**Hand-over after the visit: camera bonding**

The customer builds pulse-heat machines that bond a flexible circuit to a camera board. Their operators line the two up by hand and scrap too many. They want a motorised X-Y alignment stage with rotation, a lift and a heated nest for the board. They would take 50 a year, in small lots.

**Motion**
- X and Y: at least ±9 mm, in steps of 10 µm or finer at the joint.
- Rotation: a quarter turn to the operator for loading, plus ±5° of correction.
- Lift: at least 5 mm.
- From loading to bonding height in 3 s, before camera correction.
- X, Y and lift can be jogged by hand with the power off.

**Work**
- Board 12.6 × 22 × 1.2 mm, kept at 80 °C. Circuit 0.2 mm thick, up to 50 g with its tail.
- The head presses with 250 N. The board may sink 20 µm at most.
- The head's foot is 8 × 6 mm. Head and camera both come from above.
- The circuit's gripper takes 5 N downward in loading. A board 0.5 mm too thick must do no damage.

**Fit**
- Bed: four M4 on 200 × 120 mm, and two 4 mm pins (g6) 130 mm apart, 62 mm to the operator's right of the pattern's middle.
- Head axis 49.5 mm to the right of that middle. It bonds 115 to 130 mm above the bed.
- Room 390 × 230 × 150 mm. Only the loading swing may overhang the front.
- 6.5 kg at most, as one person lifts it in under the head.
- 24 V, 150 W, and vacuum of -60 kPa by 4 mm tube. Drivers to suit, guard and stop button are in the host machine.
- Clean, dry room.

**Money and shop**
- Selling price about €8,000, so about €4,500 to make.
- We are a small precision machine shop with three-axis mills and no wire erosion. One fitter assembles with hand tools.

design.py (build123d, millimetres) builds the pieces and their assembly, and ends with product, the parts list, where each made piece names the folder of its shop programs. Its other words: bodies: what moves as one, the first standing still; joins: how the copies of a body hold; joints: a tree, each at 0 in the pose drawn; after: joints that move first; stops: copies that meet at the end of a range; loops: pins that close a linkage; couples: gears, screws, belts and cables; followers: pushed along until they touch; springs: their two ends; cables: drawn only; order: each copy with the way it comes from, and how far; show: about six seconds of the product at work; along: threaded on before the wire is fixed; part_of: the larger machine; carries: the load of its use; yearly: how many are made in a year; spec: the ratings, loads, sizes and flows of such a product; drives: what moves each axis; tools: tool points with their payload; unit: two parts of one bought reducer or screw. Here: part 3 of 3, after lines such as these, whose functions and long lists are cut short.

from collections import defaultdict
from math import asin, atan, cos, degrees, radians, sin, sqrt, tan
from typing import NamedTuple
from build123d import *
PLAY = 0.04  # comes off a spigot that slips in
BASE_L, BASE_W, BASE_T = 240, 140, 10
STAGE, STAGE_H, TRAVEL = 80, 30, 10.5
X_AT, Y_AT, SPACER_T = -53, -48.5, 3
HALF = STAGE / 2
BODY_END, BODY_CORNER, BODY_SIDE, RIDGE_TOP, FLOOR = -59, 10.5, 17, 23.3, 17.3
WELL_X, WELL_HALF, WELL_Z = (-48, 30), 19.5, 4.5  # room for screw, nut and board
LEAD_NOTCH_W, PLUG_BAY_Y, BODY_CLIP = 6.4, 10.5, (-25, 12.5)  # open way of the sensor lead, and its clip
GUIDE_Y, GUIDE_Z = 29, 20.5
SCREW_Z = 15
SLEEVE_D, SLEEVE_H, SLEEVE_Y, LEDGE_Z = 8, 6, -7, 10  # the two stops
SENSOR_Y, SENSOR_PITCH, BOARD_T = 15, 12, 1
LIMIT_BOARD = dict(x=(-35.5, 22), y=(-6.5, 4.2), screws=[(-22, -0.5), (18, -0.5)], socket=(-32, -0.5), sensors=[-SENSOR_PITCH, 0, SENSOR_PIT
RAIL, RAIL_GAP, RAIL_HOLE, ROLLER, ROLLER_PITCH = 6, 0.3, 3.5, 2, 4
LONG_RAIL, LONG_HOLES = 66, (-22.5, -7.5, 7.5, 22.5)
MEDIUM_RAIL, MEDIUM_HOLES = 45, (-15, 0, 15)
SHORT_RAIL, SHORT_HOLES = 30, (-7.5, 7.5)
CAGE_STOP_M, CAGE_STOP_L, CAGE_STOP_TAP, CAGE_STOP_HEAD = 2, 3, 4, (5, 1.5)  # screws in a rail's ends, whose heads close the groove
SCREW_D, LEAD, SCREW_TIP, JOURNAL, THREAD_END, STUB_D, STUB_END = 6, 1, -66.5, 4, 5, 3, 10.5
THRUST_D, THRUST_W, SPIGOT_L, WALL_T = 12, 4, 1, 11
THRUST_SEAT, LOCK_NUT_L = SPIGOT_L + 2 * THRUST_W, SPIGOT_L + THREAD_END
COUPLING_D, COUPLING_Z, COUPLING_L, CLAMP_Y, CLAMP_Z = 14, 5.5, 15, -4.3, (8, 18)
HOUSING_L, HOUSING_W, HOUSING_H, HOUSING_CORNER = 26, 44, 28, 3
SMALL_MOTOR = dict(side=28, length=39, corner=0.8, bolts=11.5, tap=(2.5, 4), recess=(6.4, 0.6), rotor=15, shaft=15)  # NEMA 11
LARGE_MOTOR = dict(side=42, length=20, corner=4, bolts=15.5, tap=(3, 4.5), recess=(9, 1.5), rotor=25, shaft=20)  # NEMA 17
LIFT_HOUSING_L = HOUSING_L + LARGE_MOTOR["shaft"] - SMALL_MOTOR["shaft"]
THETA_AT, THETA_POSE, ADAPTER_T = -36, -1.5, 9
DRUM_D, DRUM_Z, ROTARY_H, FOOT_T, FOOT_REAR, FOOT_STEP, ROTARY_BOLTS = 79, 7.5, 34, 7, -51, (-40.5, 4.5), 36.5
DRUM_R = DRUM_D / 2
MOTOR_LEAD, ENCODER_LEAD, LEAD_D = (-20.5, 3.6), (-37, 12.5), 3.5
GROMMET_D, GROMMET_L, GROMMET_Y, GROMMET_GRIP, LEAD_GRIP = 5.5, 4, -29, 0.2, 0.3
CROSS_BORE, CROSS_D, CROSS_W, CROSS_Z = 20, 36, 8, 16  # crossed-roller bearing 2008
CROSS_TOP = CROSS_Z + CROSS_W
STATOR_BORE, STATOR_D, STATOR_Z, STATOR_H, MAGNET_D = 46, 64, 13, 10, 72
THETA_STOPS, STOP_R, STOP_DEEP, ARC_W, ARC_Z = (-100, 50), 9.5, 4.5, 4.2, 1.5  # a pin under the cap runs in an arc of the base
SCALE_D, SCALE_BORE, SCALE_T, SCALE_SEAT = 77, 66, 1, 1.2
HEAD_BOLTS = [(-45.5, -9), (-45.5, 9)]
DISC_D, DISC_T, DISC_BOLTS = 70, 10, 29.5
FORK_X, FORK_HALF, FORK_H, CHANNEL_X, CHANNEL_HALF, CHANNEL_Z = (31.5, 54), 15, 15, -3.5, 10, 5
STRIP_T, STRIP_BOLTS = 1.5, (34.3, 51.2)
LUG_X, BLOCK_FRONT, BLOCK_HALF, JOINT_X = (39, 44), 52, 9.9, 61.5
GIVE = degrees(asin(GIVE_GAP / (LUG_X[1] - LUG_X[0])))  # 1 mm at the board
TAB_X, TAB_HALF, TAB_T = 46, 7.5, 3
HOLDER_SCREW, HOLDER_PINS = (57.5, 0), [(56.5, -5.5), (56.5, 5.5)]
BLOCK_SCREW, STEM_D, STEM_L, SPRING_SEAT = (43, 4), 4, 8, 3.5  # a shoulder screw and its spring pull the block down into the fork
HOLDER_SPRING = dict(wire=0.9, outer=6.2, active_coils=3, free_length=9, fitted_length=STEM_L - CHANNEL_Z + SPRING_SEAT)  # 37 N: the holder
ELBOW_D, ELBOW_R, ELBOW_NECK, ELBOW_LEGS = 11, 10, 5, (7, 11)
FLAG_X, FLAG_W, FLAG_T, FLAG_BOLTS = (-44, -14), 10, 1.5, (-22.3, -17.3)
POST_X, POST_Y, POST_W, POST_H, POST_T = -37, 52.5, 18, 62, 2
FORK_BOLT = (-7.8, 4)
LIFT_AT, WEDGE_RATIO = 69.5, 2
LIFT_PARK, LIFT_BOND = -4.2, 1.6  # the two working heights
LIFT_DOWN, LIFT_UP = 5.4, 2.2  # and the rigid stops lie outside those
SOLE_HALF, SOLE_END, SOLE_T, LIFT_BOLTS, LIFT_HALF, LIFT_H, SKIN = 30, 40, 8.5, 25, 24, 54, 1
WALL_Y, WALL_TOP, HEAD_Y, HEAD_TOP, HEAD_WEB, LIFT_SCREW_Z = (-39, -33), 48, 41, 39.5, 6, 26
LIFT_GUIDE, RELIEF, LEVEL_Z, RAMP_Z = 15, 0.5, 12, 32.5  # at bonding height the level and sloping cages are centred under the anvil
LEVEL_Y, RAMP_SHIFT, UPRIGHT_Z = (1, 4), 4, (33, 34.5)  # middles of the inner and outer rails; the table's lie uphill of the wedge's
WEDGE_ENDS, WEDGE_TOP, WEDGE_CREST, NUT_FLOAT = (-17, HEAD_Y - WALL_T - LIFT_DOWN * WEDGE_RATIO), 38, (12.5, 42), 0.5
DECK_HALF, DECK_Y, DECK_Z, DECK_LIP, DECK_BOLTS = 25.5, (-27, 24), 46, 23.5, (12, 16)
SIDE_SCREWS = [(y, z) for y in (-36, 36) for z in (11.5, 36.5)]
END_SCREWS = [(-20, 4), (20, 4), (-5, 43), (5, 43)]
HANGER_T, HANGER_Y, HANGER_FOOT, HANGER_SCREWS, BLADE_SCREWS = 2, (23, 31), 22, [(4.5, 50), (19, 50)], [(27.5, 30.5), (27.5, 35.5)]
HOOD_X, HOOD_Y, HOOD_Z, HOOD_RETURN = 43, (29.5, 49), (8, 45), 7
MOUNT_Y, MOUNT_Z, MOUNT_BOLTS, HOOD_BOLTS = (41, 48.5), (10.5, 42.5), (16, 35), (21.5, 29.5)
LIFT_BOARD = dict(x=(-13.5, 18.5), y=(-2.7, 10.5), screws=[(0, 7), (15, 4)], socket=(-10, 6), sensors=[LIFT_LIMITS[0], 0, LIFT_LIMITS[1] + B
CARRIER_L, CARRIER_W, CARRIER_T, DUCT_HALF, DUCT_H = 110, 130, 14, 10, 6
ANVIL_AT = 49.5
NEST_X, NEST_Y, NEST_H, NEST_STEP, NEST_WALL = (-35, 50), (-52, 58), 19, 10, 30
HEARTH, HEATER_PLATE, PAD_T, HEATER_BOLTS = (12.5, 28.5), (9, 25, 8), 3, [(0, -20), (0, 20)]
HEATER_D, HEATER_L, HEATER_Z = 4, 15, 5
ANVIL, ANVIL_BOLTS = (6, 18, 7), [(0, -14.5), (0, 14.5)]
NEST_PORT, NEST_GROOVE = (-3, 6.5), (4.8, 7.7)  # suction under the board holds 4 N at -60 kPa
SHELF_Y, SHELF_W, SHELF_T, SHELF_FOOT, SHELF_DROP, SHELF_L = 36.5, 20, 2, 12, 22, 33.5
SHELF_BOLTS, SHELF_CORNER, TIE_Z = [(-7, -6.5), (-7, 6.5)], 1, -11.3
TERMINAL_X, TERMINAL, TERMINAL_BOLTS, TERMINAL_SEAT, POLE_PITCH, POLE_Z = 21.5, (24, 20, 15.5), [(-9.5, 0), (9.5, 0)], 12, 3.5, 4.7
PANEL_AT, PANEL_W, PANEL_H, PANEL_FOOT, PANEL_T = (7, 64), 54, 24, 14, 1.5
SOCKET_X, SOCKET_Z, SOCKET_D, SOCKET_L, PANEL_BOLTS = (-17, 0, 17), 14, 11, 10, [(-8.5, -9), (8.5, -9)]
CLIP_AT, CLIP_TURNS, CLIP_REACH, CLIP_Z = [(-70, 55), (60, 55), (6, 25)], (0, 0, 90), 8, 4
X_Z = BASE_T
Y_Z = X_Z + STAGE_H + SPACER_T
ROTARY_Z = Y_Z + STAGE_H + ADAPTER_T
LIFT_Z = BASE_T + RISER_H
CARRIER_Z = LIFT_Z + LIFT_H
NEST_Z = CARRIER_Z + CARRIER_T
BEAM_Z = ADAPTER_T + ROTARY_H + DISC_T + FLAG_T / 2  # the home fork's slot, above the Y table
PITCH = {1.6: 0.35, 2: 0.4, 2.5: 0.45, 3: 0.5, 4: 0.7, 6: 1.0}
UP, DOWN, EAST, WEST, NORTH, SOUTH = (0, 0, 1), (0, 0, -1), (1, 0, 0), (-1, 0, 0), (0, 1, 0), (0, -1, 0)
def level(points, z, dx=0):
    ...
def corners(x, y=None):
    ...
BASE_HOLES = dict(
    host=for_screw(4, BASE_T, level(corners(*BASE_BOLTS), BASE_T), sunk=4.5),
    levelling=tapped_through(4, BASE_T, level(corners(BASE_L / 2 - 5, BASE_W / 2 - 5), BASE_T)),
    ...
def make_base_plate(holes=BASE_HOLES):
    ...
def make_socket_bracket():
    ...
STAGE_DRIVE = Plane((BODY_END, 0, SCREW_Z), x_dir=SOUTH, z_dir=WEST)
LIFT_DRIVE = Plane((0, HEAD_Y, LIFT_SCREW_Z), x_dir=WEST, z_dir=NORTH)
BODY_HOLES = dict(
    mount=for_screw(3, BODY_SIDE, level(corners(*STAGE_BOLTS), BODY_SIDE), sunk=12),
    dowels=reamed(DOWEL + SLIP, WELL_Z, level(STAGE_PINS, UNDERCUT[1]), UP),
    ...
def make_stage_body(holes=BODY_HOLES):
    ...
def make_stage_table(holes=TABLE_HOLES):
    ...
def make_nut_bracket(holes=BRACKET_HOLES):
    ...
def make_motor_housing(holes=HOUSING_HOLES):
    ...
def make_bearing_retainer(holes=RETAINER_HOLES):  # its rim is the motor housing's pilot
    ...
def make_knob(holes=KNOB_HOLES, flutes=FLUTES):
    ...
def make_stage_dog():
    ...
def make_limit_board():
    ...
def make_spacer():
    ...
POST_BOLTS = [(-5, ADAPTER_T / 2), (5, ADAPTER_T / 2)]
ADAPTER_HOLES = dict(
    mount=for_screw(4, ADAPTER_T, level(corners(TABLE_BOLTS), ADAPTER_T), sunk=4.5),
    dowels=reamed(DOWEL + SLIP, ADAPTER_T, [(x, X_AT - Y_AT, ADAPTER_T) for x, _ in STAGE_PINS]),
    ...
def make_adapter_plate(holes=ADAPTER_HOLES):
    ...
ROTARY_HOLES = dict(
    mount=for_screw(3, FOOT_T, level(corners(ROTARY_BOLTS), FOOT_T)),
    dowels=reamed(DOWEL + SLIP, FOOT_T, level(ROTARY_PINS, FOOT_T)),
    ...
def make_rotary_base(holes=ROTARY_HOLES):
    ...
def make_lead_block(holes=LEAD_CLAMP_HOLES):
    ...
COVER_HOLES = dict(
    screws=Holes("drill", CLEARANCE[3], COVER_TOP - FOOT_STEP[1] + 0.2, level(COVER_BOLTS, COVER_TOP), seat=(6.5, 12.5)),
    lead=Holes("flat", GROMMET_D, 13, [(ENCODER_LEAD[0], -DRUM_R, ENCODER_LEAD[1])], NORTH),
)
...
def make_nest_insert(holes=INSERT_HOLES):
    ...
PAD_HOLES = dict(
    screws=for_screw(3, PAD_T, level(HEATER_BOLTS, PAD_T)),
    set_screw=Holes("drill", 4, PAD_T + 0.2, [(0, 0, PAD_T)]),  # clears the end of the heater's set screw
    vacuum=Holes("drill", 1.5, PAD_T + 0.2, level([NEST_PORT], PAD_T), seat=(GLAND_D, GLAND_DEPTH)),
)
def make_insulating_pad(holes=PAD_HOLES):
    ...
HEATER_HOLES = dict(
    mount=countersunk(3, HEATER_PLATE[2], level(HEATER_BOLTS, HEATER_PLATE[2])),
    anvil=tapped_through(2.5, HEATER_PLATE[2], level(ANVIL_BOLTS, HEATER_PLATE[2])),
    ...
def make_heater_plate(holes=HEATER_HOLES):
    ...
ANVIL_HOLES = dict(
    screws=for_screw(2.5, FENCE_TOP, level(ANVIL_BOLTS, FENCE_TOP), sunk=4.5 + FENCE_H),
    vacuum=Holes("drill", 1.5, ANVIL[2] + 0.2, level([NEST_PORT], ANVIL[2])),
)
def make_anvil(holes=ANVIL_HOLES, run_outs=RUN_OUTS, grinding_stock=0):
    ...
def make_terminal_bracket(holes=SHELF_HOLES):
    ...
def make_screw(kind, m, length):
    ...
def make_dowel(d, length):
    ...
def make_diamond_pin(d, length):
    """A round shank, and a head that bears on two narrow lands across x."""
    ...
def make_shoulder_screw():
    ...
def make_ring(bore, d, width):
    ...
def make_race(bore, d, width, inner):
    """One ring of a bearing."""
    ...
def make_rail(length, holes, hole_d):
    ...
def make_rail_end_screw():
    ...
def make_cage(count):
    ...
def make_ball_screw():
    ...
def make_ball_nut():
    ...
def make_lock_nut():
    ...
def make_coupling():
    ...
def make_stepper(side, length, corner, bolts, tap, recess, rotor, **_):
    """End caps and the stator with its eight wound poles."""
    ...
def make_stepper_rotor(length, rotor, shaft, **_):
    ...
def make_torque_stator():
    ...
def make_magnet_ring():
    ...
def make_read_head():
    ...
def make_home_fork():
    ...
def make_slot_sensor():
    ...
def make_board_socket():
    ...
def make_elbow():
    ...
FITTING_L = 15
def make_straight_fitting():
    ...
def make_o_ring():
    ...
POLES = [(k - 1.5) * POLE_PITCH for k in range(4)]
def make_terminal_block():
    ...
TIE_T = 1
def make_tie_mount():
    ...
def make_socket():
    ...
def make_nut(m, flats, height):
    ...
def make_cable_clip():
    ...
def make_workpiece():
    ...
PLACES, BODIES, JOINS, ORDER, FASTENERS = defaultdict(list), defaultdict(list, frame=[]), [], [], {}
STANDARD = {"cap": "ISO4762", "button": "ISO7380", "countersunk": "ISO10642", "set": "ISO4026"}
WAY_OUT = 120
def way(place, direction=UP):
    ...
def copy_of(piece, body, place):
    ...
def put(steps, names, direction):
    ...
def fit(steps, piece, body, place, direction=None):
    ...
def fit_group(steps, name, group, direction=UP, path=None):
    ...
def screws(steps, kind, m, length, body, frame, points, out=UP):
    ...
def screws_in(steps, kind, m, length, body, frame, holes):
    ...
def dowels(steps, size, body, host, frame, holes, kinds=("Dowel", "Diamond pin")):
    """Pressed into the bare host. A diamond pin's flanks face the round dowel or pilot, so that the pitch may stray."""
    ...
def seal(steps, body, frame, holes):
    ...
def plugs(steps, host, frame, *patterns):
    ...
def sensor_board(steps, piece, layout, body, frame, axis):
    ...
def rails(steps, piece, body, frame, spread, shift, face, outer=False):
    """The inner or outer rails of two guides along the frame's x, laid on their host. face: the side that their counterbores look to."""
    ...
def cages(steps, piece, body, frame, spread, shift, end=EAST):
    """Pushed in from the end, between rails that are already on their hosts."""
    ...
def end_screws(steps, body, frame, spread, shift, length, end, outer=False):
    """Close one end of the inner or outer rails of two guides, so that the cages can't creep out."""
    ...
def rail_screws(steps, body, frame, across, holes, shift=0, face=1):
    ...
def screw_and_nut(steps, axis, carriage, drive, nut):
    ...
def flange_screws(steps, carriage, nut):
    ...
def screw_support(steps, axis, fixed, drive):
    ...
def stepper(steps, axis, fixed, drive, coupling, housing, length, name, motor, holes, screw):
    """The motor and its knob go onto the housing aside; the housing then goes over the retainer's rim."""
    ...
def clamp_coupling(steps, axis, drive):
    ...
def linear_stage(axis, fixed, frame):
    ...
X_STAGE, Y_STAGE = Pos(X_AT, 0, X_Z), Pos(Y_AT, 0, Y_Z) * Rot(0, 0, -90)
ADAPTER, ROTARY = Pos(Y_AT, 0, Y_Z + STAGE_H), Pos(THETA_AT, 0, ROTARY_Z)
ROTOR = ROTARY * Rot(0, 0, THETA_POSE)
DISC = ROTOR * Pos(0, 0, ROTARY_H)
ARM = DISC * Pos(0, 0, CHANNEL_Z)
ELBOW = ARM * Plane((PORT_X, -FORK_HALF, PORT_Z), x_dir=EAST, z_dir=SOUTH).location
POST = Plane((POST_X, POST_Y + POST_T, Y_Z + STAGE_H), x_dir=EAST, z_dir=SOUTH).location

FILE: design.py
FORK = POST * Pos(FORK_AT, BEAM_Z, POST_T)
LIFT, CARRIER, NEST = Pos(LIFT_AT, 0, LIFT_Z), Pos(LIFT_AT, 0, CARRIER_Z), Pos(ANVIL_AT, 0, NEST_Z)
SHELF = CARRIER * Pos(CARRIER_L / 2, SHELF_Y, 0)
PANEL = Pos(*PANEL_AT, BASE_T)
BASE_CLIPS = [Pos(x, y, BASE_T) * Rot(0, 0, turn) for (x, y), turn in zip(CLIP_AT, CLIP_TURNS)]
Y_CLIP = Y_STAGE * Plane(BODY_HOLES["clip"].at[0], x_dir=WEST, z_dir=NORTH).location
NEST_FITTING = CARRIER * Plane(CARRIER_HOLES["port"].at[0], z_dir=NORTH).location
SPRING = ARM * Pos(*BLOCK_SCREW, -STEM_L)


def build_base():
    base = fit(ORDER, "Base plate", "frame", Pos())
    dowels(ORDER, "3x12", "frame", base, Pos(), BASE_HOLES["stage_dowels"])
    dowels(ORDER, "4x20", "frame", base, Pos(), BASE_HOLES["riser_dowels"])


def build_xy():
    linear_stage("x", "frame", X_STAGE)
    fit(ORDER, "Spacer", "x", Y_STAGE * Pos(0, 0, -SPACER_T))
    linear_stage("y", "x", Y_STAGE)
    fit(ORDER, "Cable clip", "x", Y_CLIP)
    screws(ORDER, "button", 3, 8, "x", Y_CLIP, [(0, 0, 2)])
    adapter = fit(group := [], "Adapter plate", "y", ADAPTER)
    dowels(group, "3x12", "y", adapter, ADAPTER, ADAPTER_HOLES["rotary_dowels"])
    fit_group(ORDER, "adapter with dowels", group)
    screws_in(ORDER, "cap", 4, 10, "y", ADAPTER, ADAPTER_HOLES["mount"])


def build_rotary():
    hub = fit(unit := [], "Stator hub", "y", ROTARY)
    put(unit, [copy_of("Rotary bearing outer ring", "y", ROTARY * Pos(0, 0, CROSS_Z)), copy_of("Rotary bearing inner ring", "theta", ROTARY * Pos(0, 0, CROSS_Z))], UP)
    fit(unit, "Clamp ring", "y", ring := ROTARY * Pos(0, 0, CROSS_TOP))
    screws_in(unit, "cap", 2, 6, "y", ring, RING_HOLES["screws"])
    stator = fit(unit, "Torque motor stator", "y", ROTARY * Pos(0, 0, STATOR_Z))
    drum = fit(rotor := [], "Drum", "theta", ROTOR)
    dowels(rotor, "3x8", "theta", drum, ROTOR, DRUM_HOLES["dowel"], ["Diamond pin"])
    fit(rotor, "Rotor shaft", "theta", ROTOR, DOWN)
    screws_in(rotor, "cap", 2.5, 8, "theta", ROTOR, DRUM_HOLES["bolts"])
    magnets = fit(rotor, "Torque motor rotor", "theta", ROTOR * Pos(0, 0, STATOR_Z), DOWN)
    fit_group(unit, "drum with shaft and magnets", rotor)
    cap = fit(group := [], "Bearing cap", "theta", ROTOR)
    dowels(group, "3x8", "theta", cap, ROTOR, CAP_HOLES["stop"])
    fit_group(unit, "cap with stop pin", group, DOWN)
    screws_in(unit, "cap", 2.5, 8, "theta", ROTOR, CAP_HOLES["bolts"])
    ring_scale = fit(unit, "Encoder ring", "theta", ROTOR * Pos(0, 0, DRUM_Z + SCALE_SEAT - SCALE_T), DOWN)
    JOINS.extend([[stator, hub, "glue"], [magnets, drum, "glue"], [ring_scale, drum, "glue"]])
    fit(foot := [], "Rotary base", "y", ROTARY)
    fit(foot, "Encoder read head", "y", ROTARY)
    screws(foot, "cap", 2, 6, "y", ROTARY, level(HEAD_BOLTS, FOOT_STEP[1] + 2))
    fit(foot, "Lead block", "y", ROTARY)
    screws_in(foot, "countersunk", 2, 6, "y", ROTARY, ROTARY_HOLES["clamp"])
    fit_group(unit, "rotary foot", foot, DOWN)
    screws_in(unit, "cap", 3, 8, "y", ROTARY, ROTARY_HOLES["hub"])
    fit_group(ORDER, "rotary unit", unit)
    screws_in(ORDER, "button", 3, 12, "y", ROTARY, ROTARY_HOLES["mount"])
    cover = fit(ORDER, "Encoder cover", "y", ROTARY)
    JOINS.append([fit(ORDER, "Cable grommet", "y", ROTARY * Plane((ENCODER_LEAD[0], GROMMET_Y, ENCODER_LEAD[1]), z_dir=SOUTH).location), cover, "press"])
    screws_in(ORDER, "cap", 3, 16, "y", ROTARY, COVER_HOLES["screws"])


def preload_screws(steps, body, holes, length=2.5):
    screws(steps, "set", 2, length, body, LIFT, [(CHEEK + length, y, z) for _, y, z in holes.at], EAST)

def build_lift():
    drive, ramp = LIFT * LIFT_DRIVE.location, LIFT * RAMP.location
    flat = LIFT * Plane((0, 0, LEVEL_Z), x_dir=NORTH, z_dir=UP).location
    upright = LIFT * Plane((0, WALL_Y[1] + RAIL / 2, 0), x_dir=UP, z_dir=SOUTH).location
    nut = LIFT * Plane((0, WEDGE_ENDS[0], LIFT_SCREW_Z), x_dir=UP, z_dir=SOUTH).location
    base = fit(unit := [], "Lift base", "frame", LIFT)
    dowels(unit, "3x12", "frame", base, LIFT, SOLE_HOLES["wall_dowels"])
    dowels(unit, "3x12", "frame", base, LIFT, SOLE_HOLES["head_dowels"])
    rails(unit, "Medium tapped rail", "frame", flat, LIFT_GUIDE, LEVEL_Y[1], 1, outer=True)
    screws_in(unit, "cap", 3, 8, "frame", LIFT, SOLE_HOLES["rails"])
    end_screws(unit, "frame", flat, LIFT_GUIDE, LEVEL_Y[1], MEDIUM_RAIL, EAST, outer=True)
    fit(group := [], "Wedge", "wedge", LIFT)
    for frame, shift, face in ((ramp, 0, 1), (flat, LEVEL_Y[0], -1)):
        rails(group, "Medium rail", "wedge", frame, LIFT_GUIDE, shift, face)
        rail_screws(group, "wedge", frame, INNER, MEDIUM_HOLES, shift, face)
    fit_group(unit, "wedge with rails", group)
    cages(unit, "Medium roller cage", "frame", flat, LIFT_GUIDE, sum(LEVEL_Y) / 2, WEST)
    end_screws(unit, "frame", flat, LIFT_GUIDE, LEVEL_Y[1], MEDIUM_RAIL, WEST, outer=True)
    preload_screws(unit, "frame", SOLE_HOLES["preload"])
    fit(unit, "Lift head", "frame", LIFT)
    screws_in(unit, "cap", 4, 12, "frame", LIFT, SOLE_HOLES["head"])
    screw_and_nut(unit, "lift", "wedge", drive, nut)
    coupling = screw_support(unit, "lift", "frame", drive)
    flange_screws(unit, "wedge", nut)
    stepper(unit, "lift", "frame", drive, coupling, "Lift housing", LIFT_HOUSING_L, "Lift stepper", LARGE_MOTOR, LIFT_HOUSING_HOLES["motor"], 30)
    screws_in(unit, "cap", 3, 20, "frame", LIFT, HEAD_HOLES["housing"])
    clamp_coupling(unit, "lift", drive)
    fit(group := [], "Lift wall", "frame", LIFT)
    rails(group, "Short tapped rail", "frame", upright, LIFT_GUIDE, UPRIGHT_Z[0], -1)
    screws_in(group, "cap", 3, 6, "frame", LIFT, WALL_HOLES["rails"])
    fit_group(unit, "wall with rails", group)
    screws_in(unit, "cap", 4, 12, "frame", LIFT, SOLE_HOLES["wall"])
    riser = fit(tower := [], "Riser", "frame", under := Pos(LIFT_AT, 0, BASE_T))
    dowels(tower, "3x12", "frame", riser, under, RISER_HOLES["lift_dowels"])
    fit_group(tower, "lift unit", unit)
    screws_in(tower, "cap", 3, 10, "frame", LIFT, SOLE_HOLES["mount"])
    table = fit(group := [], "Lift table", "nest", LIFT)
    dowels(group, "3x12", "nest", table, LIFT, DECK_HOLES["dowels"])
    rails(group, "Medium tapped rail", "nest", ramp, LIFT_GUIDE, RAMP_SHIFT, -1, outer=True)
    for grip, heads in zip(DECK_GRIPS, DECK_SCREWS):
        screws(group, "cap", 3, round(grip + RAIL_THREAD), "nest", ramp, heads)
    end_screws(group, "nest", ramp, LIFT_GUIDE, RAMP_SHIFT, MEDIUM_RAIL, WEST, outer=True)
    rails(group, "Short rail", "nest", upright, LIFT_GUIDE, UPRIGHT_Z[1], 1, outer=True)
    rail_screws(group, "nest", upright, OUTER, SHORT_HOLES, UPRIGHT_Z[1])
    end_screws(group, "nest", upright, LIFT_GUIDE, UPRIGHT_Z[1], SHORT_RAIL, WEST, outer=True)
    fit_group(tower, "lift table with rails", group)
    cages(tower, "Medium roller cage", "nest", ramp, LIFT_GUIDE, RAMP_SHIFT / 2)
    end_screws(tower, "nest", ramp, LIFT_GUIDE, RAMP_SHIFT, MEDIUM_RAIL, EAST, outer=True)
    cages(tower, "Short roller cage", "nest", upright, LIFT_GUIDE, sum(UPRIGHT_Z) / 2)
    end_screws(tower, "nest", upright, LIFT_GUIDE, UPRIGHT_Z[1], SHORT_RAIL, EAST, outer=True)
    preload_screws(tower, "nest", DECK_HOLES["preload"])
    for s, x in ((1, LIFT_HALF), (-1, -LIFT_HALF - SKIN)):
        fit(tower, "Side cover", "frame", LIFT * Plane.YZ.offset(x).location, (s, 0, 0))
        screws(tower, "button", 2.5, 5, "frame", LIFT, [(s * (LIFT_HALF + SKIN), y, z) for y, z in SIDE_SCREWS], (s, 0, 0))
    fit(tower, "End cover", "frame", cover := LIFT * Plane.XZ.offset(-WALL_Y[0]).location)
    screws(tower, "button", 3, 5, "frame", cover, level(END_SCREWS, SKIN))
    fit_group(ORDER, "lift on its riser", tower)
    screws_in(ORDER, "cap", 4, 20, "frame", under, RISER_HOLES["mount"])
    fit(ORDER, "Dog hanger", "nest", hanger := LIFT * Plane.YZ.offset(DECK_HALF).location)
    screws(ORDER, "button", 2.5, 6, "nest", hanger, level(HANGER_SCREWS, HANGER_T))
    fit(ORDER, "Lift dog", "nest", LIFT, EAST)
    screws(ORDER, "cap", 2, 3, "nest", hanger, level(BLADE_SCREWS, HANGER_T + SKIN))
    fit(group := [], "Sensor block", "frame", LIFT)
    sensor_board(group, "Lift board", LIFT_BOARD, "frame", LIFT * LIFT_BOARD_AT.location, "lift")
    fit_group(ORDER, "lift sensor block", group, path=[[0, 4, 0], [WAY_OUT, 0, 0]])
    screws_in(ORDER, "cap", 3, 20, "frame", LIFT, MOUNT_HOLES["mount"])
    fit(ORDER, "Sensor hood", "frame", LIFT, EAST)
    screws(ORDER, "button", 2.5, 5, "frame", LIFT, [(HOOD_X, MOUNT_MID, z) for z in HOOD_BOLTS], EAST)


def build_nest():
    carrier = fit(group := [], "Carrier", "nest", CARRIER)
    dowels(group, "3x12", "nest", carrier, CARRIER, CARRIER_HOLES["nest_dowels"])
    fit(group, "Nest vacuum fitting", "nest", NEST_FITTING)
    fit(group, "Terminal bracket", "nest", SHELF, DOWN)
    screws(group, "button", 3, 8, "nest", SHELF, level(SHELF_BOLTS, -SHELF_T), DOWN)
    fit(group, "Cable tie mount", "nest", tie := SHELF * Plane((0, 0, TIE_Z), x_dir=NORTH, z_dir=EAST).location)
    screws(group, "cap", 2, 3, "nest", tie, [(0, 0, TIE_T)])
    fit(group, "Terminal block", "nest", block := SHELF * Pos(TERMINAL_X, 0, SHELF_T - SHELF_DROP))
    screws(group, "cap", 2, 14, "nest", block, level(TERMINAL_BOLTS, TERMINAL_SEAT))
    fit_group(ORDER, "carrier with terminals", group)
    screws_in(ORDER, "cap", 4, 16, "nest", CARRIER, CARRIER_HOLES["mount"])
    seal(ORDER, "nest", CARRIER, CARRIER_HOLES["vacuum"])
    fit(ORDER, "Insulating pad", "nest", NEST)
    seal(ORDER, "nest", NEST, PAD_HOLES["vacuum"])
    fit(group := [], "Heater plate", "nest", plate := NEST * Pos(0, 0, PAD_T))
    fit(group, "Cartridge heater", "nest", plate * Plane((HEATER_L / 2, 0, HEATER_Z), z_dir=WEST).location)
    screws(group, "set", 3, 3, "nest", plate, [(0, 0, PLAY / 2)], DOWN)
    fit_group(ORDER, "heater", group)
    screws_in(ORDER, "countersunk", 3, 16, "nest", plate, HEATER_HOLES["mount"])
    seal(ORDER, "nest", plate, HEATER_HOLES["vacuum"])
    anvil = fit(ORDER, "Anvil", "nest", top := plate * Pos(0, 0, HEATER_PLATE[2]))
    screws_in(ORDER, "cap", 2.5, 8, "nest", top, ANVIL_HOLES["screws"])
    nest = fit(group := [], "Nest block", "nest", NEST)
    dowels(group, "3x8", "nest", nest, NEST, NEST_HOLES["insert_dowels"], ["Dowel", "Dowel"])  # the insert has a hole and a slot
    fit_group(ORDER, "nest with dowels", group)
    screws_in(ORDER, "cap", 6, 16, "nest", NEST, NEST_HOLES["mount"])
    fit(ORDER, "Nest insert", "nest", insert := NEST * Pos(0, 0, NEST_H))
    screws_in(ORDER, "cap", 1.6, 5, "nest", insert, INSERT_HOLES["screws"])
    JOINS.append([fit(ORDER, "Workpiece", "nest", top * Pos(0, 0, ANVIL[2])), anvil, "rests"])


def build_arm():
    fit(arm := [], "Disc", "theta", DISC)
    fit(arm, "Home flag", "theta", flag := DISC * Pos(0, 0, DISC_T))
    for x in FLAG_BOLTS:
        screws(arm, "button", 2.5, 6, "theta", flag, [(x, 0, FLAG_T)])
    holder = fit(group := [], "Holder", "holder", ARM)
    plugs(group, holder, ARM, *(HOLDER_HOLES[k] for k in ("tab", "root", "side", "gallery", "tip")))
    pins = put(group, [copy_of("Dowel 2x4", "holder", ARM * Pos(x, y, TAB_T - 2.6)) for x, y in HOLDER_PINS], UP)
    JOINS.extend([pin, holder, "glue"] for pin in pins)
    seal(group, "holder", ARM, BLOCK_HOLES["transfer"])
    plugs(group, fit(group, "Holder block", "holder", ARM), ARM, BLOCK_HOLES["passage"])
    screws_in(group, "countersunk", 3, 5, "holder", ARM, BLOCK_HOLES["screw"])
    fit(group, "Air elbow", "holder", ELBOW)
    fit_group(arm, "vacuum holder", group)
    fit(arm, "Holder spring", "theta", SPRING, DOWN)
    fit(arm, "Shoulder screw", "holder", ARM * Plane((*BLOCK_SCREW, 0), z_dir=DOWN).location)
    put(arm, [copy_of("Strip", "theta", DISC * Pos(0, s * STRIP_Y, FORK_H)) for s in (-1, 1)], UP)
    screws(arm, "button", 2.5, 5, "theta", DISC * Pos(0, 0, STRIP_T), DISC_HOLES["strips"].at)
    fit_group(ORDER, "disc with holder", arm)
    screws_in(ORDER, "cap", 3, 8, "theta", DISC, DISC_HOLES["mount"])
    fit(group := [], "Sensor post", "y", POST)
    fit(group, "Home fork sensor", "y", FORK)
    screws(group, "cap", 2, 5, "y", FORK, [(FORK_BOLT[0], s * FORK_BOLT[1], 3) for s in (-1, 1)])
    fit_group(ORDER, "home sensor", group, NORTH)
    screws(ORDER, "cap", 3, 8, "y", POST, level(POST_BOLTS, 0), DOWN)


def build_sockets():
    fit(group := [], "Socket bracket", "frame", PANEL)
    seats = [PANEL * Plane((x, 0, SOCKET_Z), x_dir=WEST, z_dir=NORTH).location for x in SOCKET_X]
    put(group, [copy_of("Axis socket", "frame", seat) for seat in seats], NORTH)
    put(group, [copy_of("Socket nut", "frame", seat * Pos(0, 0, -PANEL_T - 2)) for seat in seats], SOUTH)
    fit_group(ORDER, "sockets", group)
    screws(ORDER, "button", 3, 8, "frame", PANEL, level(PANEL_BOLTS, PANEL_T))
    put(ORDER, [copy_of("Cable clip", "frame", place) for place in BASE_CLIPS], UP)
    screws(ORDER, "button", 3, 8, "frame", Pos(), level(CLIP_AT, BASE_T + 2))


build_base()
build_sockets()
build_xy()
build_rotary()
build_lift()
build_nest()
build_arm()


# ---------------------------------------------------------------- Cable runs
def run(body, frame, *points):
    return [[body, [round(v, 2) for v in (frame * Pos(*p)).position], way(frame, tuple(Vector(d).normalized()))] for p, d in points]


def cable(d, *runs, finish="black rubber"):
    return {"d": d, "finish": finish, "through": [point for part in runs for point in part]}


def motor_lead(body, frame):
    return run(body, frame, ((BODY_END - HOUSING_L - 35, SMALL_MOTOR["side"] / 2 + 1.8, SCREW_Z - 9.5), NORTH))


def limit_lead(body, frame):
    (x, y), notch, z = LIMIT_BOARD["socket"], WELL_X[0] + LEAD_NOTCH_W / 2, WELL_Z + BOARD_T + 1.5
    return run(body, frame, ((x - 4, SENSOR_Y + y, z), WEST), ((notch, WELL_HALF + 4, z), NORTH), ((notch, HALF - 4, z), NORTH))


def through_clip(body, clip, sense, across=0, up=0):
    return run(body, clip, *[((sense * x, across - CLIP_REACH, CLIP_Z + up), (sense, 0, 0)) for x in (-4, 4)])


def y_loop(off):
    """The free loop that takes up X's travel, clamped at both ends. off: from the middle of the bundle, outward."""
    return through_clip("x", Y_CLIP, -1, up=-off) + run("frame", Pos(), ((8, -4 - off, 31), (0.4, 0, -0.9))) + through_clip("frame", BASE_CLIPS[2], 1, across=-off)


def into_socket(k, up):
    return run("frame", PANEL, ((SOCKET_X[k], -SOCKET_L, SOCKET_Z + up), NORTH))


def heater_wire(k):
    y, z, pole = (k - 1.5) * 1.1, NEST_Z + PAD_T + HEATER_Z, LIFT_AT + CARRIER_L / 2 + TERMINAL_X + POLES[3 - k]
    side, port = SHELF_Y + SHELF_W / 2, CARRIER_Z - SHELF_DROP + SHELF_T + POLE_Z
    return run("nest", Pos(), ((ANVIL_AT - HEATER_L / 2, 0.8 * y, z), WEST), ((ANVIL_AT - 11.2, y, z - 3.7), DOWN), ((ANVIL_AT - 11.2, y, CARRIER_Z + 8), DOWN), ((ANVIL_AT - 6.2, y, CARRIER_Z + 3), EAST),
               ((96, y, CARRIER_Z + 3), EAST), ((103 - y, 10, CARRIER_Z - 1.5), NORTH), ((103 - y, SHELF_Y - 7, CARRIER_Z - 1.5), NORTH), ((110, SHELF_Y + y, CARRIER_Z - 2.5), EAST),
               ((118, SHELF_Y + y, CARRIER_Z - 10), DOWN), ((118, SHELF_Y + y, port), DOWN), ((126, SHELF_Y + 5.5 + y, port - 8), EAST), ((pole - 4, SHELF_Y + 5.5 + y, port - 8), EAST),
               ((pole, side + 0.5, port - 8), NORTH), ((pole, side + 4, port - 4), UP), ((pole, side, port), SOUTH), ((pole, side - 6, port), SOUTH))


CABLES = [
    cable(3, motor_lead("frame", X_STAGE), run("frame", Pos(), ((-150, 48, 14), EAST), ((-70, 48, 14), EAST), ((-62, 48, 14), EAST), ((-21, 44, 26), EAST)), into_socket(0, 2)),
    cable(2, limit_lead("frame", X_STAGE), run("frame", Pos(), ((-89, 45, 16), EAST), ((-76, 45.5, 14), EAST), ((-62, 45.5, 14), EAST), ((-21, 44, 22), EAST)), into_socket(0, -2)),
    cable(3, motor_lead("x", Y_STAGE), run("x", Pos(), ((-3, 88, 48), SOUTH)), y_loop(-1), into_socket(1, 2)),
    cable(2, limit_lead("x", Y_STAGE), run("x", Pos(), ((-6, 38, 49), SOUTH)), y_loop(1.5), into_socket(1, -2)),
    cable(3, run("frame", Pos(), ((94, 83, 65), SOUTH), ((96.5, 71, 52), DOWN), ((96.5, 70, 37), DOWN), ((82, 52, 18), (-1, -0.4, -0.5)), ((66, 48, 14), WEST), ((54, 48, 14), WEST), ((34, 44, 21), (-1, 0, 0.3))), into_socket(2, -2)),
    cable(2, run("frame", LIFT * LIFT_BOARD_AT.location, ((LIFT_BOARD["socket"][0] - 4, LIFT_BOARD["socket"][1], BOARD_T + 1.5), WEST)),
          run("frame", Pos(), ((99, 43, 33), (-0.6, 0.4, -1)), ((70, 45.5, 14), WEST), ((54, 45.5, 14), WEST), ((34, 43.5, 25), (-1, 0, 0.3))), into_socket(2, 2)),
    # The rotary motor, its encoder and the home fork come with flying leads, gripped where they leave, whose keyed plugs go into the host's amplifier; only their first lengths are drawn
    cable(LEAD_D, run("y", ROTARY, ((MOTOR_LEAD[0], -18.5, STATOR_Z - 3), (0, -1, -1.2)), ((MOTOR_LEAD[0], -31, MOTOR_LEAD[1]), SOUTH), ((MOTOR_LEAD[0], -DRUM_R - 30, MOTOR_LEAD[1]), SOUTH)), finish="dark grey plastic"),
    cable(LEAD_D, run("y", ROTARY, ((HEAD_BOLTS[0][0], -6, ENCODER_LEAD[1]), SOUTH), ((ENCODER_LEAD[0], -32, ENCODER_LEAD[1]), SOUTH), ((ENCODER_LEAD[0], -DRUM_R - 15, ENCODER_LEAD[1]), SOUTH)), finish="dark grey plastic"),
    cable(2.3, run("y", FORK, ((-10.5, 0, 1.5), WEST), ((-33.5, 0, 1.5), WEST)), finish="dark grey plastic"),
    *[cable(1, heater_wire(k), finish="white plastic") for k in range(4)],
]

if __name__ == "__main__":
    def copies(piece, shape):
        return [place * shape for place in PLACES[piece]]

    def fasteners(piece):
        return copies(piece, make_screw(*FASTENERS[piece]))

    assembly = Compound(children=[
        *copies("Base plate", make_base_plate()),  # Base plate
        *copies("Stage body", make_stage_body()),  # Stage body
        *copies("Stage table", make_stage_table()),  # Stage table
        *copies("Nut bracket", make_nut_bracket()),  # Nut bracket
        *copies("Motor housing", make_motor_housing()),  # Motor housing
        *copies("Knob", make_knob()),  # Knob
        *copies("Spacer", make_spacer()),  # Spacer
        *copies("Adapter plate", make_adapter_plate()),  # Adapter plate
        *copies("Rotary base", make_rotary_base()),  # Rotary base
        *copies("Lead block", make_lead_block()),  # Lead block
        *copies("Encoder cover", make_encoder_cover()),  # Encoder cover
        *copies("Stator hub", make_stator_hub()),  # Stator hub
        *copies("Drum", make_drum()),  # Drum
        *copies("Disc", make_disc()),  # Disc
        *copies("Holder block", make_holder_block()),  # Holder block
        *copies("Riser", make_riser()),  # Riser
        *copies("Lift base", make_lift_base()),  # Lift base
        *copies("Lift wall", make_lift_wall()),  # Lift wall
        *copies("Lift head", make_lift_head()),  # Lift head
        *copies("Lift housing", make_lift_housing()),  # Lift housing
        *copies("Wedge", make_wedge()),  # Wedge
        *copies("Lift table", make_lift_table()),  # Lift table
        *copies("Sensor block", make_sensor_block()),  # Sensor block
        *copies("Carrier", make_carrier()),  # Carrier
        *copies("Nest block", make_nest_block()),  # Nest block
        *copies("Bearing retainer", make_bearing_retainer()),  # Bearing retainer
        *copies("Clamp ring", make_clamp_ring()),  # Clamp ring
        *copies("Rotor shaft", make_rotor_shaft()),  # Rotor shaft
        *copies("Bearing cap", make_bearing_cap()),  # Bearing cap
        *copies("Holder", make_holder()),  # Holder
        *copies("Nest insert", make_nest_insert()),  # Nest insert
        *copies("Anvil", make_anvil()),  # Anvil
        *copies("Strip", make_strip()),  # Strip
        *copies("Side cover", make_side_cover()),  # Side cover
        *copies("End cover", make_end_cover()),  # End cover
        *copies("Dog hanger", make_dog_hanger()),  # Dog hanger
        *copies("Lift dog", make_lift_dog()),  # Lift dog
        *copies("Stage dog", make_stage_dog()),  # Stage dog
        *copies("Sensor hood", make_sensor_hood()),  # Sensor hood
        *copies("Socket bracket", make_socket_bracket()),  # Socket bracket
        *copies("Home flag", make_home_flag()),  # Home flag
        *copies("Sensor post", make_sensor_post()),  # Sensor post
        *copies("Terminal bracket", make_terminal_bracket()),  # Terminal bracket
        *copies("Heater plate", make_heater_plate()),  # Heater plate
        *copies("Insulating pad", make_insulating_pad()),  # Insulating pad
        *copies("Limit board", make_limit_board()),  # Limit board
        *copies("Lift board", make_lift_board()),  # Lift board
        *copies("Holder spring", make_holder_spring()),  # Holder spring
        *copies("Long rail", make_rail(LONG_RAIL, LONG_HOLES, 2.5)),  # Long rail
        *copies("Long tapped rail", make_rail(LONG_RAIL, LONG_HOLES, 3)),  # Long tapped rail
        *copies("Long roller cage", make_cage(11)),  # Long roller cage
        *copies("Medium rail", make_rail(MEDIUM_RAIL, MEDIUM_HOLES, 2.5)),  # Medium rail
        *copies("Medium tapped rail", make_rail(MEDIUM_RAIL, MEDIUM_HOLES, 3)),  # Medium tapped rail
        *copies("Medium roller cage", make_cage(9)),  # Medium roller cage
        *copies("Short rail", make_rail(SHORT_RAIL, SHORT_HOLES, 2.5)),  # Short rail
        *copies("Short tapped rail", make_rail(SHORT_RAIL, SHORT_HOLES, 3)),  # Short tapped rail
        *copies("Short roller cage", make_cage(6)),  # Short roller cage
        *copies("Rail end screw", make_rail_end_screw()),  # Rail end screw
        *copies("Ball screw", make_ball_screw()),  # Ball screw
        *copies("Ball nut", make_ball_nut()),  # Ball nut
        *copies("Screw bearing outer ring", make_race(JOURNAL, THRUST_D, THRUST_W, False)),  # Screw bearing outer ring
        *copies("Screw bearing inner ring", make_race(JOURNAL, THRUST_D, THRUST_W, True)),  # Screw bearing inner ring
        *copies("Lock nut", make_lock_nut()),  # Lock nut
        *copies("Coupling", make_coupling()),  # Coupling
        *copies("Stepper", make_stepper(**SMALL_MOTOR)),  # Stepper
        *copies("Stepper rotor", make_stepper_rotor(**SMALL_MOTOR)),  # Stepper rotor
        *copies("Lift stepper", make_stepper(**LARGE_MOTOR)),  # Lift stepper
        *copies("Lift stepper rotor", make_stepper_rotor(**LARGE_MOTOR)),  # Lift stepper rotor
        *copies("Rotary bearing outer ring", make_race(CROSS_BORE, CROSS_D, CROSS_W, False)),  # Rotary bearing outer ring
        *copies("Rotary bearing inner ring", make_race(CROSS_BORE, CROSS_D, CROSS_W, True)),  # Rotary bearing inner ring
        *copies("Torque motor stator", make_torque_stator()),  # Torque motor stator
        *copies("Torque motor rotor", make_magnet_ring()),  # Torque motor rotor
        *copies("Encoder ring", make_ring(SCALE_BORE, SCALE_D - PLAY, SCALE_T)),  # Encoder ring
        *copies("Encoder read head", make_read_head()),  # Encoder read head
        *copies("Home fork sensor", make_home_fork()),  # Home fork sensor
        *copies("Slot sensor", make_slot_sensor()),  # Slot sensor
        *copies("Board socket", make_board_socket()),  # Board socket
        *copies("Stop sleeve", make_ring(3.2, SLEEVE_D, SLEEVE_H)),  # Stop sleeve
        *copies("Air elbow", make_elbow()),  # Air elbow
        *copies("Nest vacuum fitting", make_straight_fitting()),  # Nest vacuum fitting
        *copies("Vacuum plug 1.6", make_dowel(1.6 - PLAY, 1.2)),  # Vacuum plug 1.6
        *copies("Vacuum plug 2", make_dowel(2 - PLAY, 1.2)),  # Vacuum plug 2
        *copies("O-ring", make_o_ring()),  # O-ring
        *copies("Cartridge heater", make_dowel(HEATER_D - PLAY, HEATER_L)),  # Cartridge heater
        *copies("Terminal block", make_terminal_block()),  # Terminal block
        *copies("Cable tie mount", make_tie_mount()),  # Cable tie mount
        *copies("Axis socket", make_socket()),  # Axis socket
        *copies("Socket nut", make_nut(SOCKET_D, 13, 2)),  # Socket nut
        *copies("Cable grommet", make_ring(LEAD_D - GROMMET_GRIP, GROMMET_D + GROMMET_GRIP, GROMMET_L)),  # Cable grommet
        *copies("Cable clip", make_cable_clip()),  # Cable clip
        *copies("Workpiece", make_workpiece()),  # Workpiece
        *copies("Dowel 2x4", make_dowel(2, 4)),  # Dowel 2x4
        *copies("Dowel 3x8", make_dowel(3, 8)),  # Dowel 3x8
        *copies("Dowel 3x12", make_dowel(3, 12)),  # Dowel 3x12
        *copies("Dowel 4x20", make_dowel(4, 20)),  # Dowel 4x20
        *copies("Diamond pin 3x8", make_diamond_pin(3, 8)),  # Diamond pin 3x8
        *copies("Diamond pin 3x12", make_diamond_pin(3, 12)),  # Diamond pin 3x12
        *copies("Diamond pin 4x20", make_diamond_pin(4, 20)),  # Diamond pin 4x20
        *copies("Shoulder screw", make_shoulder_screw()),  # Shoulder screw
        *fasteners("M2.5x5 button screw"),  # M2.5x5 button screw
        *fasteners("M2.5x6 button screw"),  # M2.5x6 button screw
        *fasteners("M3x5 button screw"),  # M3x5 button screw
        *fasteners("M3x8 button screw"),  # M3x8 button screw
        *fasteners("M3x12 button screw"),  # M3x12 button screw
        *fasteners("M1.6x5 cap screw"),  # M1.6x5 cap screw
        *fasteners("M2x3 cap screw"),  # M2x3 cap screw
        *fasteners("M2x5 cap screw"),  # M2x5 cap screw
        *fasteners("M2x6 cap screw"),  # M2x6 cap screw
        *fasteners("M2x8 cap screw"),  # M2x8 cap screw
        *fasteners("M2x14 cap screw"),  # M2x14 cap screw
        *fasteners("M2.5x8 cap screw"),  # M2.5x8 cap screw
        *fasteners("M2.5x10 cap screw"),  # M2.5x10 cap screw
        *fasteners("M3x6 cap screw"),  # M3x6 cap screw
        *fasteners("M3x8 cap screw"),  # M3x8 cap screw
        *fasteners("M3x10 cap screw"),  # M3x10 cap screw
        *fasteners("M3x12 cap screw"),  # M3x12 cap screw
        *fasteners("M3x16 cap screw"),  # M3x16 cap screw
        *fasteners("M3x20 cap screw"),  # M3x20 cap screw
        *fasteners("M3x25 cap screw"),  # M3x25 cap screw
        *fasteners("M3x30 cap screw"),  # M3x30 cap screw
        *fasteners("M4x10 cap screw"),  # M4x10 cap screw
        *fasteners("M4x12 cap screw"),  # M4x12 cap screw
        *fasteners("M4x16 cap screw"),  # M4x16 cap screw
        *fasteners("M4x20 cap screw"),  # M4x20 cap screw
        *fasteners("M6x16 cap screw"),  # M6x16 cap screw
        *fasteners("M2x6 countersunk screw"),  # M2x6 countersunk screw
        *fasteners("M3x5 countersunk screw"),  # M3x5 countersunk screw
        *fasteners("M3x16 countersunk screw"),  # M3x16 countersunk screw
        *fasteners("M2x2.5 set screw"),  # M2x2.5 set screw
        *fasteners("M3x3 set screw"),  # M3x3 set screw
        *fasteners("M3x4 set screw"),  # M3x4 set screw
    ])

ALUMINIUM, BLACK, DARK, PALE = "aluminium 6061-T6", "#3e3e40 anodised aluminium", "blackened steel", "#f4f2f0 stainless steel"


def made(name, material=ALUMINIUM, finish=BLACK):
    return {name: {"folder": name.lower().replace(" ", "_"), "material": material, "finish": finish}}


def bought(name, sold_as, material, finish, grams, *threads, **more):
    return {name: {"bought": sold_as, "material": material, "finish": finish, "grams": grams, **({"threads": list(threads)} if threads else {}), **more}}


def thread(d, start, end, pitch=None, male=False):
    return {"male": male, "d": d, "pitch": pitch or PITCH[d], "from": list(start), "to": list(end)}


def rail_threads(length, holes=()):
    ends = [thread(CAGE_STOP_M, (s * length / 2, RAIL / 2, 0), (s * (length / 2 - CAGE_STOP_TAP), RAIL / 2, 0)) for s in (-1, 1)]
    return [thread(3, (x, RAIL_HOLE, -RAIL / 2), (x, RAIL_HOLE, RAIL / 2 - 2.1)) for x in holes] + ends


def motor_threads(bolts, tap, **_):
    return [thread(tap[0], (x, y, 0), (x, y, tap[1])) for x, y in corners(bolts)]


def screw_joint(axis, on, drive):
    return {"name": f"{axis} screw", "type": "hinge", "on": on, "moves": f"{axis} screw", "at": list(drive.position), "axis": way(drive)}


LONG_GUIDE = "crossed roller guide slide VR2, ordered cut to 66 long, 11 rollers"
MEDIUM_GUIDE, SHORT_GUIDE = "crossed roller guide slide VR2-45x9Z", "crossed roller guide slide VR2-30x6Z"
BALL_SCREW = "ground ball screw 0601 with preloaded flanged nut, 77 long, its end machined to order"
THRUST_BEARING, ROTARY_BEARING = "angular contact ball bearing AC4-12 for screw supports, 4x12x4, 1.1 kN axial", "crossed roller bearing CRBH 208, 20x36x8"
NEMA_11 = "hybrid stepper motor NEMA 11, 1.8 deg, 24 V 0.7 A, 0.08 N m, double shaft, 5x15 in front"
NEMA_17 = "hybrid stepper motor NEMA 17, 20 long, 1.8 deg, 24 V 1 A, 0.13 N m, double shaft, 5x20 in front"

TORQUE_MOTOR = "frameless outer-rotor torque motor 72x14, 24 V 1.5 A, 0.4 N m (3.8 A, 1 N m peak)"
HARD = "bearing steel 100Cr6"
BRIGHT = ("M6x16 cap screw", "M3x5 countersunk screw", "M3x16 countersunk screw", "M2x14 cap screw", "M2.5x6 button screw")

product = {
    "name": "Camera bonding alignment stage, X-Y-theta with nest lift",
    "yearly": 50,
    "part_of": "pulse-heat camera bonding machine",
    "pieces": {
        **made("Base plate"), **made("Stage body"), **made("Stage table"), **made("Nut bracket"), **made("Motor housing"), **made("Knob"), **made("Spacer"),
        **made("Adapter plate"), **made("Rotary base"), **made("Encoder cover"), **made("Stator hub"), **made("Drum"), **made("Disc"), **made("Holder block"),
        **made("Riser"), **made("Lift base"), **made("Lift wall"), **made("Lift head"), **made("Lift housing"), **made("Wedge"), **made("Lift table"), **made("Sensor block"),
        **made("Carrier"), **made("Nest block"),
        **made("Bearing retainer", "steel C45", DARK), **made("Clamp ring", "steel C45", DARK), **made("Rotor shaft", "steel C45", DARK), **made("Bearing cap", "steel C45", DARK),
        **made("Holder", "alloy steel 42CrMo4", DARK), **made("Nest insert", "alloy steel 42CrMo4", DARK), **made("Anvil", "alloy steel 42CrMo4", DARK),
        **made("Strip", "steel DC01", DARK), **made("Side cover", "steel DC01", DARK), **made("End cover", "steel DC01", DARK), **made("Dog hanger", "steel DC01", DARK),
        **made("Lift dog", "steel C45", DARK), **made("Stage dog", "steel DC01", DARK), **made("Sensor hood", "steel DC01", DARK), **made("Socket bracket", "steel DC01", DARK),
        **made("Home flag", "stainless spring steel 301", PALE), **made("Sensor post", "stainless steel 420", PALE), **made("Terminal bracket", "structural steel S355", "#f4f2f0 nickel"),
        **made("Heater plate", "brass C360", "#f8e800 brass"), **made("Insulating pad", "phenolic laminate", "black plastic"), **made("Lead block", "acetal (POM)", "#3e3e40 plastic"),
        **made("Limit board", "FR4", "black plastic"), **made("Lift board", "FR4", "black plastic"), **made("Holder spring", "spring steel", DARK),
        **bought("Long rail", LONG_GUIDE, HARD, "steel", 15, *rail_threads(LONG_RAIL)), **bought("Long tapped rail", LONG_GUIDE, HARD, "steel", 15, *rail_threads(LONG_RAIL, LONG_HOLES)), **bought("Long roller cage", LONG_GUIDE, HARD, "steel", 1.2),
        **bought("Medium rail", MEDIUM_GUIDE, HARD, "steel", 10, *rail_threads(MEDIUM_RAIL)), **bought("Medium tapped rail", MEDIUM_GUIDE, HARD, "steel", 10, *rail_threads(MEDIUM_RAIL, MEDIUM_HOLES)), **bought("Medium roller cage", MEDIUM_GUIDE, HARD, "steel", 1),
        **bought("Short rail", SHORT_GUIDE, HARD, "steel", 7, *rail_threads(SHORT_RAIL)), **bought("Short tapped rail", SHORT_GUIDE, HARD, "steel", 7, *rail_threads(SHORT_RAIL, SHORT_HOLES)), **bought("Short roller cage", SHORT_GUIDE, HARD, "steel", 0.6),
        **bought("Rail end screw", "socket end screw M2x3, head 5x1.5, sold with the VR2 set", "alloy steel 42CrMo4", DARK, 0.3, thread(CAGE_STOP_M, (0, 0, 0), (0, 0, -CAGE_STOP_L), male=True)),
        **bought("Ball screw", BALL_SCREW, HARD, "steel", 13, thread(JOURNAL, (0, 0, THREAD_END), (0, 0, -SPIGOT_L - 0.8), 0.5, True)), **bought("Ball nut", BALL_SCREW, HARD, "steel", 13),
        **bought("Screw bearing outer ring", THRUST_BEARING, HARD, "steel", 1.2), **bought("Screw bearing inner ring", THRUST_BEARING, HARD, "steel", 0.5),
        **bought("Lock nut", "bearing lock nut M4x0.5", "steel C45", DARK, 1.3, thread(JOURNAL, (0, 0, 0), (0, 0, LOCK_NUT_L), 0.5)),
        **bought("Coupling", "slit clamp coupling 14x15, bores 3 and 5, 0.5 N m", "aluminium 7075-T6", "aluminium", 5, *[thread(2, (0.3, CLAMP_Y, z), (5, CLAMP_Y, z)) for z in CLAMP_Z]),
        **bought("Stepper", NEMA_11, "electrical steel M400-50A", BLACK, 110, *motor_threads(**SMALL_MOTOR)),
        **bought("Stepper rotor", NEMA_11, "stainless steel 303", "steel", 40),
        **bought("Lift stepper", NEMA_17, "electrical steel M400-50A", BLACK, 105, *motor_threads(**LARGE_MOTOR)), **bought("Lift stepper rotor", NEMA_17, "stainless steel 303", "steel", 35),
        **bought("Rotary bearing outer ring", ROTARY_BEARING, HARD, "steel", 27), **bought("Rotary bearing inner ring", ROTARY_BEARING, HARD, "steel", 13),
        **bought("Torque motor stator", TORQUE_MOTOR, "electrical steel M270-35A", "copper", 105), **bought("Torque motor rotor", TORQUE_MOTOR, "mild steel S235", "steel", 53),
        **bought("Encoder ring", "reflective optical encoder scale ring 66x77", "stainless steel 304", "chrome", 10),
        **bought("Encoder read head", "optical encoder read head with interpolator, 5 V, 20 bit", "zinc", "black plastic", 8),
        **bought("Home fork sensor", "fork photo sensor, 5 mm slot, 24 V NPN, with lead", "PBT-GF30", "dark grey plastic", 3),
        **bought("Slot sensor", "surface-mount photo interrupter, 2 mm slot (EE-SX1108)", "PC", "black plastic", 0.1),
        **bought("Board socket", "JST SH 5-pin connector with its plug", "PA6", "dark grey plastic", 0.2),
        **bought("Stop sleeve", "steel spacer sleeve 8x3.2x6", "steel C45", DARK, 2),
        **bought("Air elbow", "push-in swivel elbow fitting M3 with gasket, for 4 mm tube", "PP", "#d8d8d8 plastic", 4, thread(3, (0, 0, 0), (0, 0, -3), male=True)),
        **bought("Nest vacuum fitting", "push-in straight fitting M3 with gasket and hexagon socket, for 4 mm tube", "brass C360", "nickel", 3, thread(3, (0, 0, 0), (0, 0, -3), male=True)),
        **bought("Shoulder screw", "socket shoulder screw 4x8, M3, head 6", "alloy steel 42CrMo4", DARK, 1.8, thread(3, (0, 0, 0), (0, 0, -4), male=True)),
        **bought("Diamond pin 3x8", "diamond locating pin 3x8, shank m6, head g6", HARD, "steel", 0.4), **bought("Diamond pin 3x12", "diamond locating pin 3x12, shank m6, head g6", HARD, "steel", 0.5),
        **bought("Diamond pin 4x20", "diamond locating pin 4x20, shank m6, head g6", HARD, "steel", 1.6),
        **bought("Vacuum plug 1.6", "sealing plug 1.6x1.2", "steel C45", DARK, 0.02), **bought("Vacuum plug 2", "sealing plug 2x1.2", "steel C45", DARK, 0.03),
        "O-ring": {"bought": "ORING 2x1", "material": "rubber FKM"},
        **bought("Cartridge heater", "cartridge heater 4x15, 24 V 20 W, with thermocouple for the host's thermostat and thermal fuse", "stainless steel 304", "steel", 1.5),
        **bought("Terminal block", "ceramic terminal block, 4 poles, 6 A", "ceramic", "white plastic", 18),
        **bought("Cable tie mount", "screw-on cable tie mount", "PA6", "white plastic", 0.4),
        **bought("Axis socket", "round keyed panel connector, 12 pins, 2 A (HR10A-10R-12)", "brass C360", "nickel", 7, thread(SOCKET_D, (0, 0, 0), (0, 0, -SOCKET_L), 0.75, True)),
        **bought("Socket nut", "panel nut M11x0.75", "brass C360", "nickel", 0.9, thread(SOCKET_D, (0, 0, 0), (0, 0, 2), 0.75)),
        **bought("Cable grommet", "rubber cable grommet sleeve 3.3x5.7x4", "rubber NBR", "black rubber", 0.1),
        **bought("Cable clip", "nylon P-clip cable clamp 5", "PA6", "black plastic", 0.4),
        **bought("Workpiece", "camera board to be bonded", "FR4", "#ffff00 plastic", 0.7, prop=True),
        **{f"Dowel {size}": {"bought": f"ISO2338 {size}"} for size in ("2x4", "3x8", "3x12", "4x20")},
        **{name: {"bought": f"{STANDARD[kind]} M{m}x{length}", "finish": "steel" if name in BRIGHT else DARK} for name, (kind, m, length) in FASTENERS.items()},
    },
    "bodies": dict(BODIES),
    "joins": JOINS,
    # "after" is the controller's rule, not a latch: it parks the nest before a long move, and aligns by tenths with the board just under the flexible circuit
    "joints": [
        {"name": "lift", "type": "slide", "on": "frame", "moves": "nest", "at": [LIFT_AT, WALL_Y[1] + RAIL / 2, LIFT_Z + UPRIGHT_Z[0]], "axis": UP, "range": [-LIFT_DOWN, LIFT_UP]},
        {"name": "wedge", "type": "slide", "on": "frame", "moves": "wedge", "at": [LIFT_AT, LEVEL_Y[0], LIFT_Z + LEVEL_Z], "axis": SOUTH, "range": [-LIFT_DOWN * WEDGE_RATIO, LIFT_UP * WEDGE_RATIO]},
        {"name": "x", "type": "slide", "on": "frame", "moves": "x", "at": [X_AT, 0, X_Z + GUIDE_Z], "axis": EAST, "range": [-TRAVEL, TRAVEL], "after": {"lift": LIFT_PARK}},
        {"name": "y", "type": "slide", "on": "x", "moves": "y", "at": [Y_AT, 0, Y_Z + GUIDE_Z], "axis": NORTH, "range": [-TRAVEL, TRAVEL], "after": {"lift": LIFT_PARK}},
        {"name": "theta", "type": "hinge", "on": "y", "moves": "theta", "at": [THETA_AT, 0, ROTARY_Z + CROSS_Z + CROSS_W / 2], "axis": UP, "range": list(THETA_STOPS), "after": {"lift": LIFT_PARK}},
        {"name": "give", "type": "hinge", "on": "theta", "moves": "holder", "at": list((ARM * Pos(LUG_X[0], 0, 0)).position), "axis": way(ARM, SOUTH), "range": [0, GIVE]},
        screw_joint("x", "frame", X_STAGE * STAGE_DRIVE.location), screw_joint("y", "x", Y_STAGE * STAGE_DRIVE.location), screw_joint("lift", "frame", LIFT * LIFT_DRIVE.location),
    ],
    "stops": [
        {"joint": "x", "at": -TRAVEL, "between": ["Ball nut-1", "Stage body-1"]}, {"joint": "x", "at": TRAVEL, "between": ["Nut bracket-1", "Stop sleeve-1"]},
        {"joint": "y", "at": TRAVEL, "between": ["Ball nut-2", "Stage body-2"]}, {"joint": "y", "at": -TRAVEL, "between": ["Nut bracket-2", "Stop sleeve-2"]},
        {"joint": "lift", "at": LIFT_UP, "between": ["Ball nut-3", "Lift wall-1"]}, {"joint": "lift", "at": -LIFT_DOWN, "between": ["Wedge-1", "Lift head-1"]},
        *[{"joint": "theta", "at": angle, "between": ["Dowel 3x8-1", "Rotary base-1"]} for angle in THETA_STOPS],
        {"joint": "give", "at": 0, "between": ["Holder block-1", "Disc-1"]}, {"joint": "give", "at": GIVE, "between": ["Holder block-1", "Strip-1"]},
    ],
    "springs": [{"copy": "Holder spring-1", "from": ["holder", list(SPRING.position)], "to": ["theta", list((SPRING * Pos(0, 0, HOLDER_SPRING["fitted_length"])).position)]}],
    "followers": [{"joint": "give", "between": ["Holder-1", "Nest block-1"], "toward": -1}],  # past bonding height the board, or the empty nest, lifts the holder
    "loops": [{"between": ["wedge", "nest"], "type": "slot", "at": list((LIFT * RAMP.location).position), "axis": EAST, "along": list(UPHILL)}],
    "couples": [
        {"follows": "x screw", "drive": "x", "ratio": 360 / LEAD, "between": ["Ball screw-1", "Ball nut-1"], "unit": True},
        {"follows": "y screw", "drive": "y", "ratio": -360 / LEAD, "between": ["Ball screw-2", "Ball nut-2"], "unit": True},
        {"follows": "lift screw", "drive": "wedge", "ratio": 360 / LEAD, "between": ["Ball screw-3", "Ball nut-3"], "unit": True},
    ],
    # A stepper's peak is its stall at the driver's set current: 0.035 N m on X and Y and 0.065 N m on the lift, of which nut and bearings take 0.01.
    # At the motors' full current the screws would see 450 and 740 N, still under the ratings of bearing (1.1 kN) and nut (1.2 kN).
    "drives": [
        {"joint": "x", "by": ["Stepper-1", "Stepper rotor-1"], "rated": 30, "peak": 150, "speed": 12.5},
        {"joint": "y", "by": ["Stepper-2", "Stepper rotor-2"], "rated": 30, "peak": 150, "speed": 12.5},
        {"joint": "theta", "by": ["Torque motor stator-1", "Torque motor rotor-1"], "rated": 0.4, "peak": 1.0, "speed": 90},
        {"joint": "lift", "by": ["Lift stepper-1", "Lift stepper rotor-1"], "rated": 300, "peak": 600, "speed": 6},
    ],
    "tools": [{"on": "Holder-1", "at": list((ARM * Pos(GALLERY_X[1], 0, 0)).position), "payload_kg": 0.05}],
    # The host's cabinet holds the supply (24 V safety low voltage, 150 W, a fuse on each rail), the drivers and the stop button, which cuts drivers and heater and keeps the vacuum.
    # The host earths the base plate, and its guard covers the hot anvil and the gaps that the axes close.
    # 24 V drive rail: X and Y steppers (0.7 A a phase) set to 0.3 A, lift stepper (1 A) set to 0.5 A; each has its own driver and four pins (2 A) of its axis socket (cables 1, 3, 5).
    # 24 V drive rail: torque motor 1.5 A, 3.8 A peak, from the servo amplifier by its flying lead (cable 7).
    # 5 V rail from the controller, 0.3 A: the three sensor boards, to limit and home inputs by five pins of each socket (cables 2, 4, 6); the encoder, to the amplifier (cable 8).
    # 24 V sensor rail, 15 mA: home fork, to the amplifier's home input by its flying lead (cable 9).
    # 24 V heater rail, 0.85 A: heater and thermocouple, to the temperature controller by the terminal block (cables 10 to 13). There is no brake and no fan.
    "cables": CABLES,
    "order": ORDER,  # the cables are laid as the pieces go in, and the lift's dog, the preloads and the stages' nuts set on the way
    "show": [
        {"move": {"lift": LIFT_PARK}, "seconds": 0.8},
        {"move": {"theta": -88.5, "x": -9, "y": -9}, "seconds": 1.5},
        {"move": {"theta": 4, "x": 6, "y": 8}, "seconds": 1.7},
        {"move": {"theta": 0}, "seconds": 0.4},
        {"move": {"x": 0, "y": 0}, "seconds": 0.9},
        {"move": {"lift": LIFT_BOND}, "seconds": 1.1},
        {"move": {"lift": 0}, "seconds": 0.4},
    ],
    "carries": [{"on": ["Anvil-1"], "newtons": 250}],
    "spec": {
        "grams": 5700,
        "volts": 24, "watts": 150, "hot": {"Cartridge heater-1": 80},
        "mates": [["Motor housing-1", "NEMA 11"], ["Lift housing-1", "NEMA 17"]],
        # The passages carry vacuum, 0.6 bar under the room's pressure, so their air runs from "out" to "in"; valves and tubes are the host's, which clips the holder's tube to the disc's rim hole
        "flows": [
            {"of": "air", "bar": 0.6, "in": list((ELBOW * Pos(1 - ELBOW_R - ELBOW_LEGS[1], 0, ELBOW_NECK + ELBOW_LEGS[0] + ELBOW_R)).position), "out": list((ARM * Pos(HOLDER_HOLES["suction"].at[0]) * Pos(0, 0, 0.5)).position), "bore": 0.8},
            {"of": "air", "bar": 0.6, "in": list((NEST_FITTING * Pos(0, 0, FITTING_L - 1)).position), "out": list((NEST * Pos(*NEST_PORT, PAD_T + HEATER_PLATE[2] + ANVIL[2] - 1)).position), "bore": 0.8},
        ],
        "loads": [{"on": "Anvil-1", "newtons": 250, "way": DOWN}, {"on": "Holder-1", "newtons": 5, "way": DOWN}],
    },
}
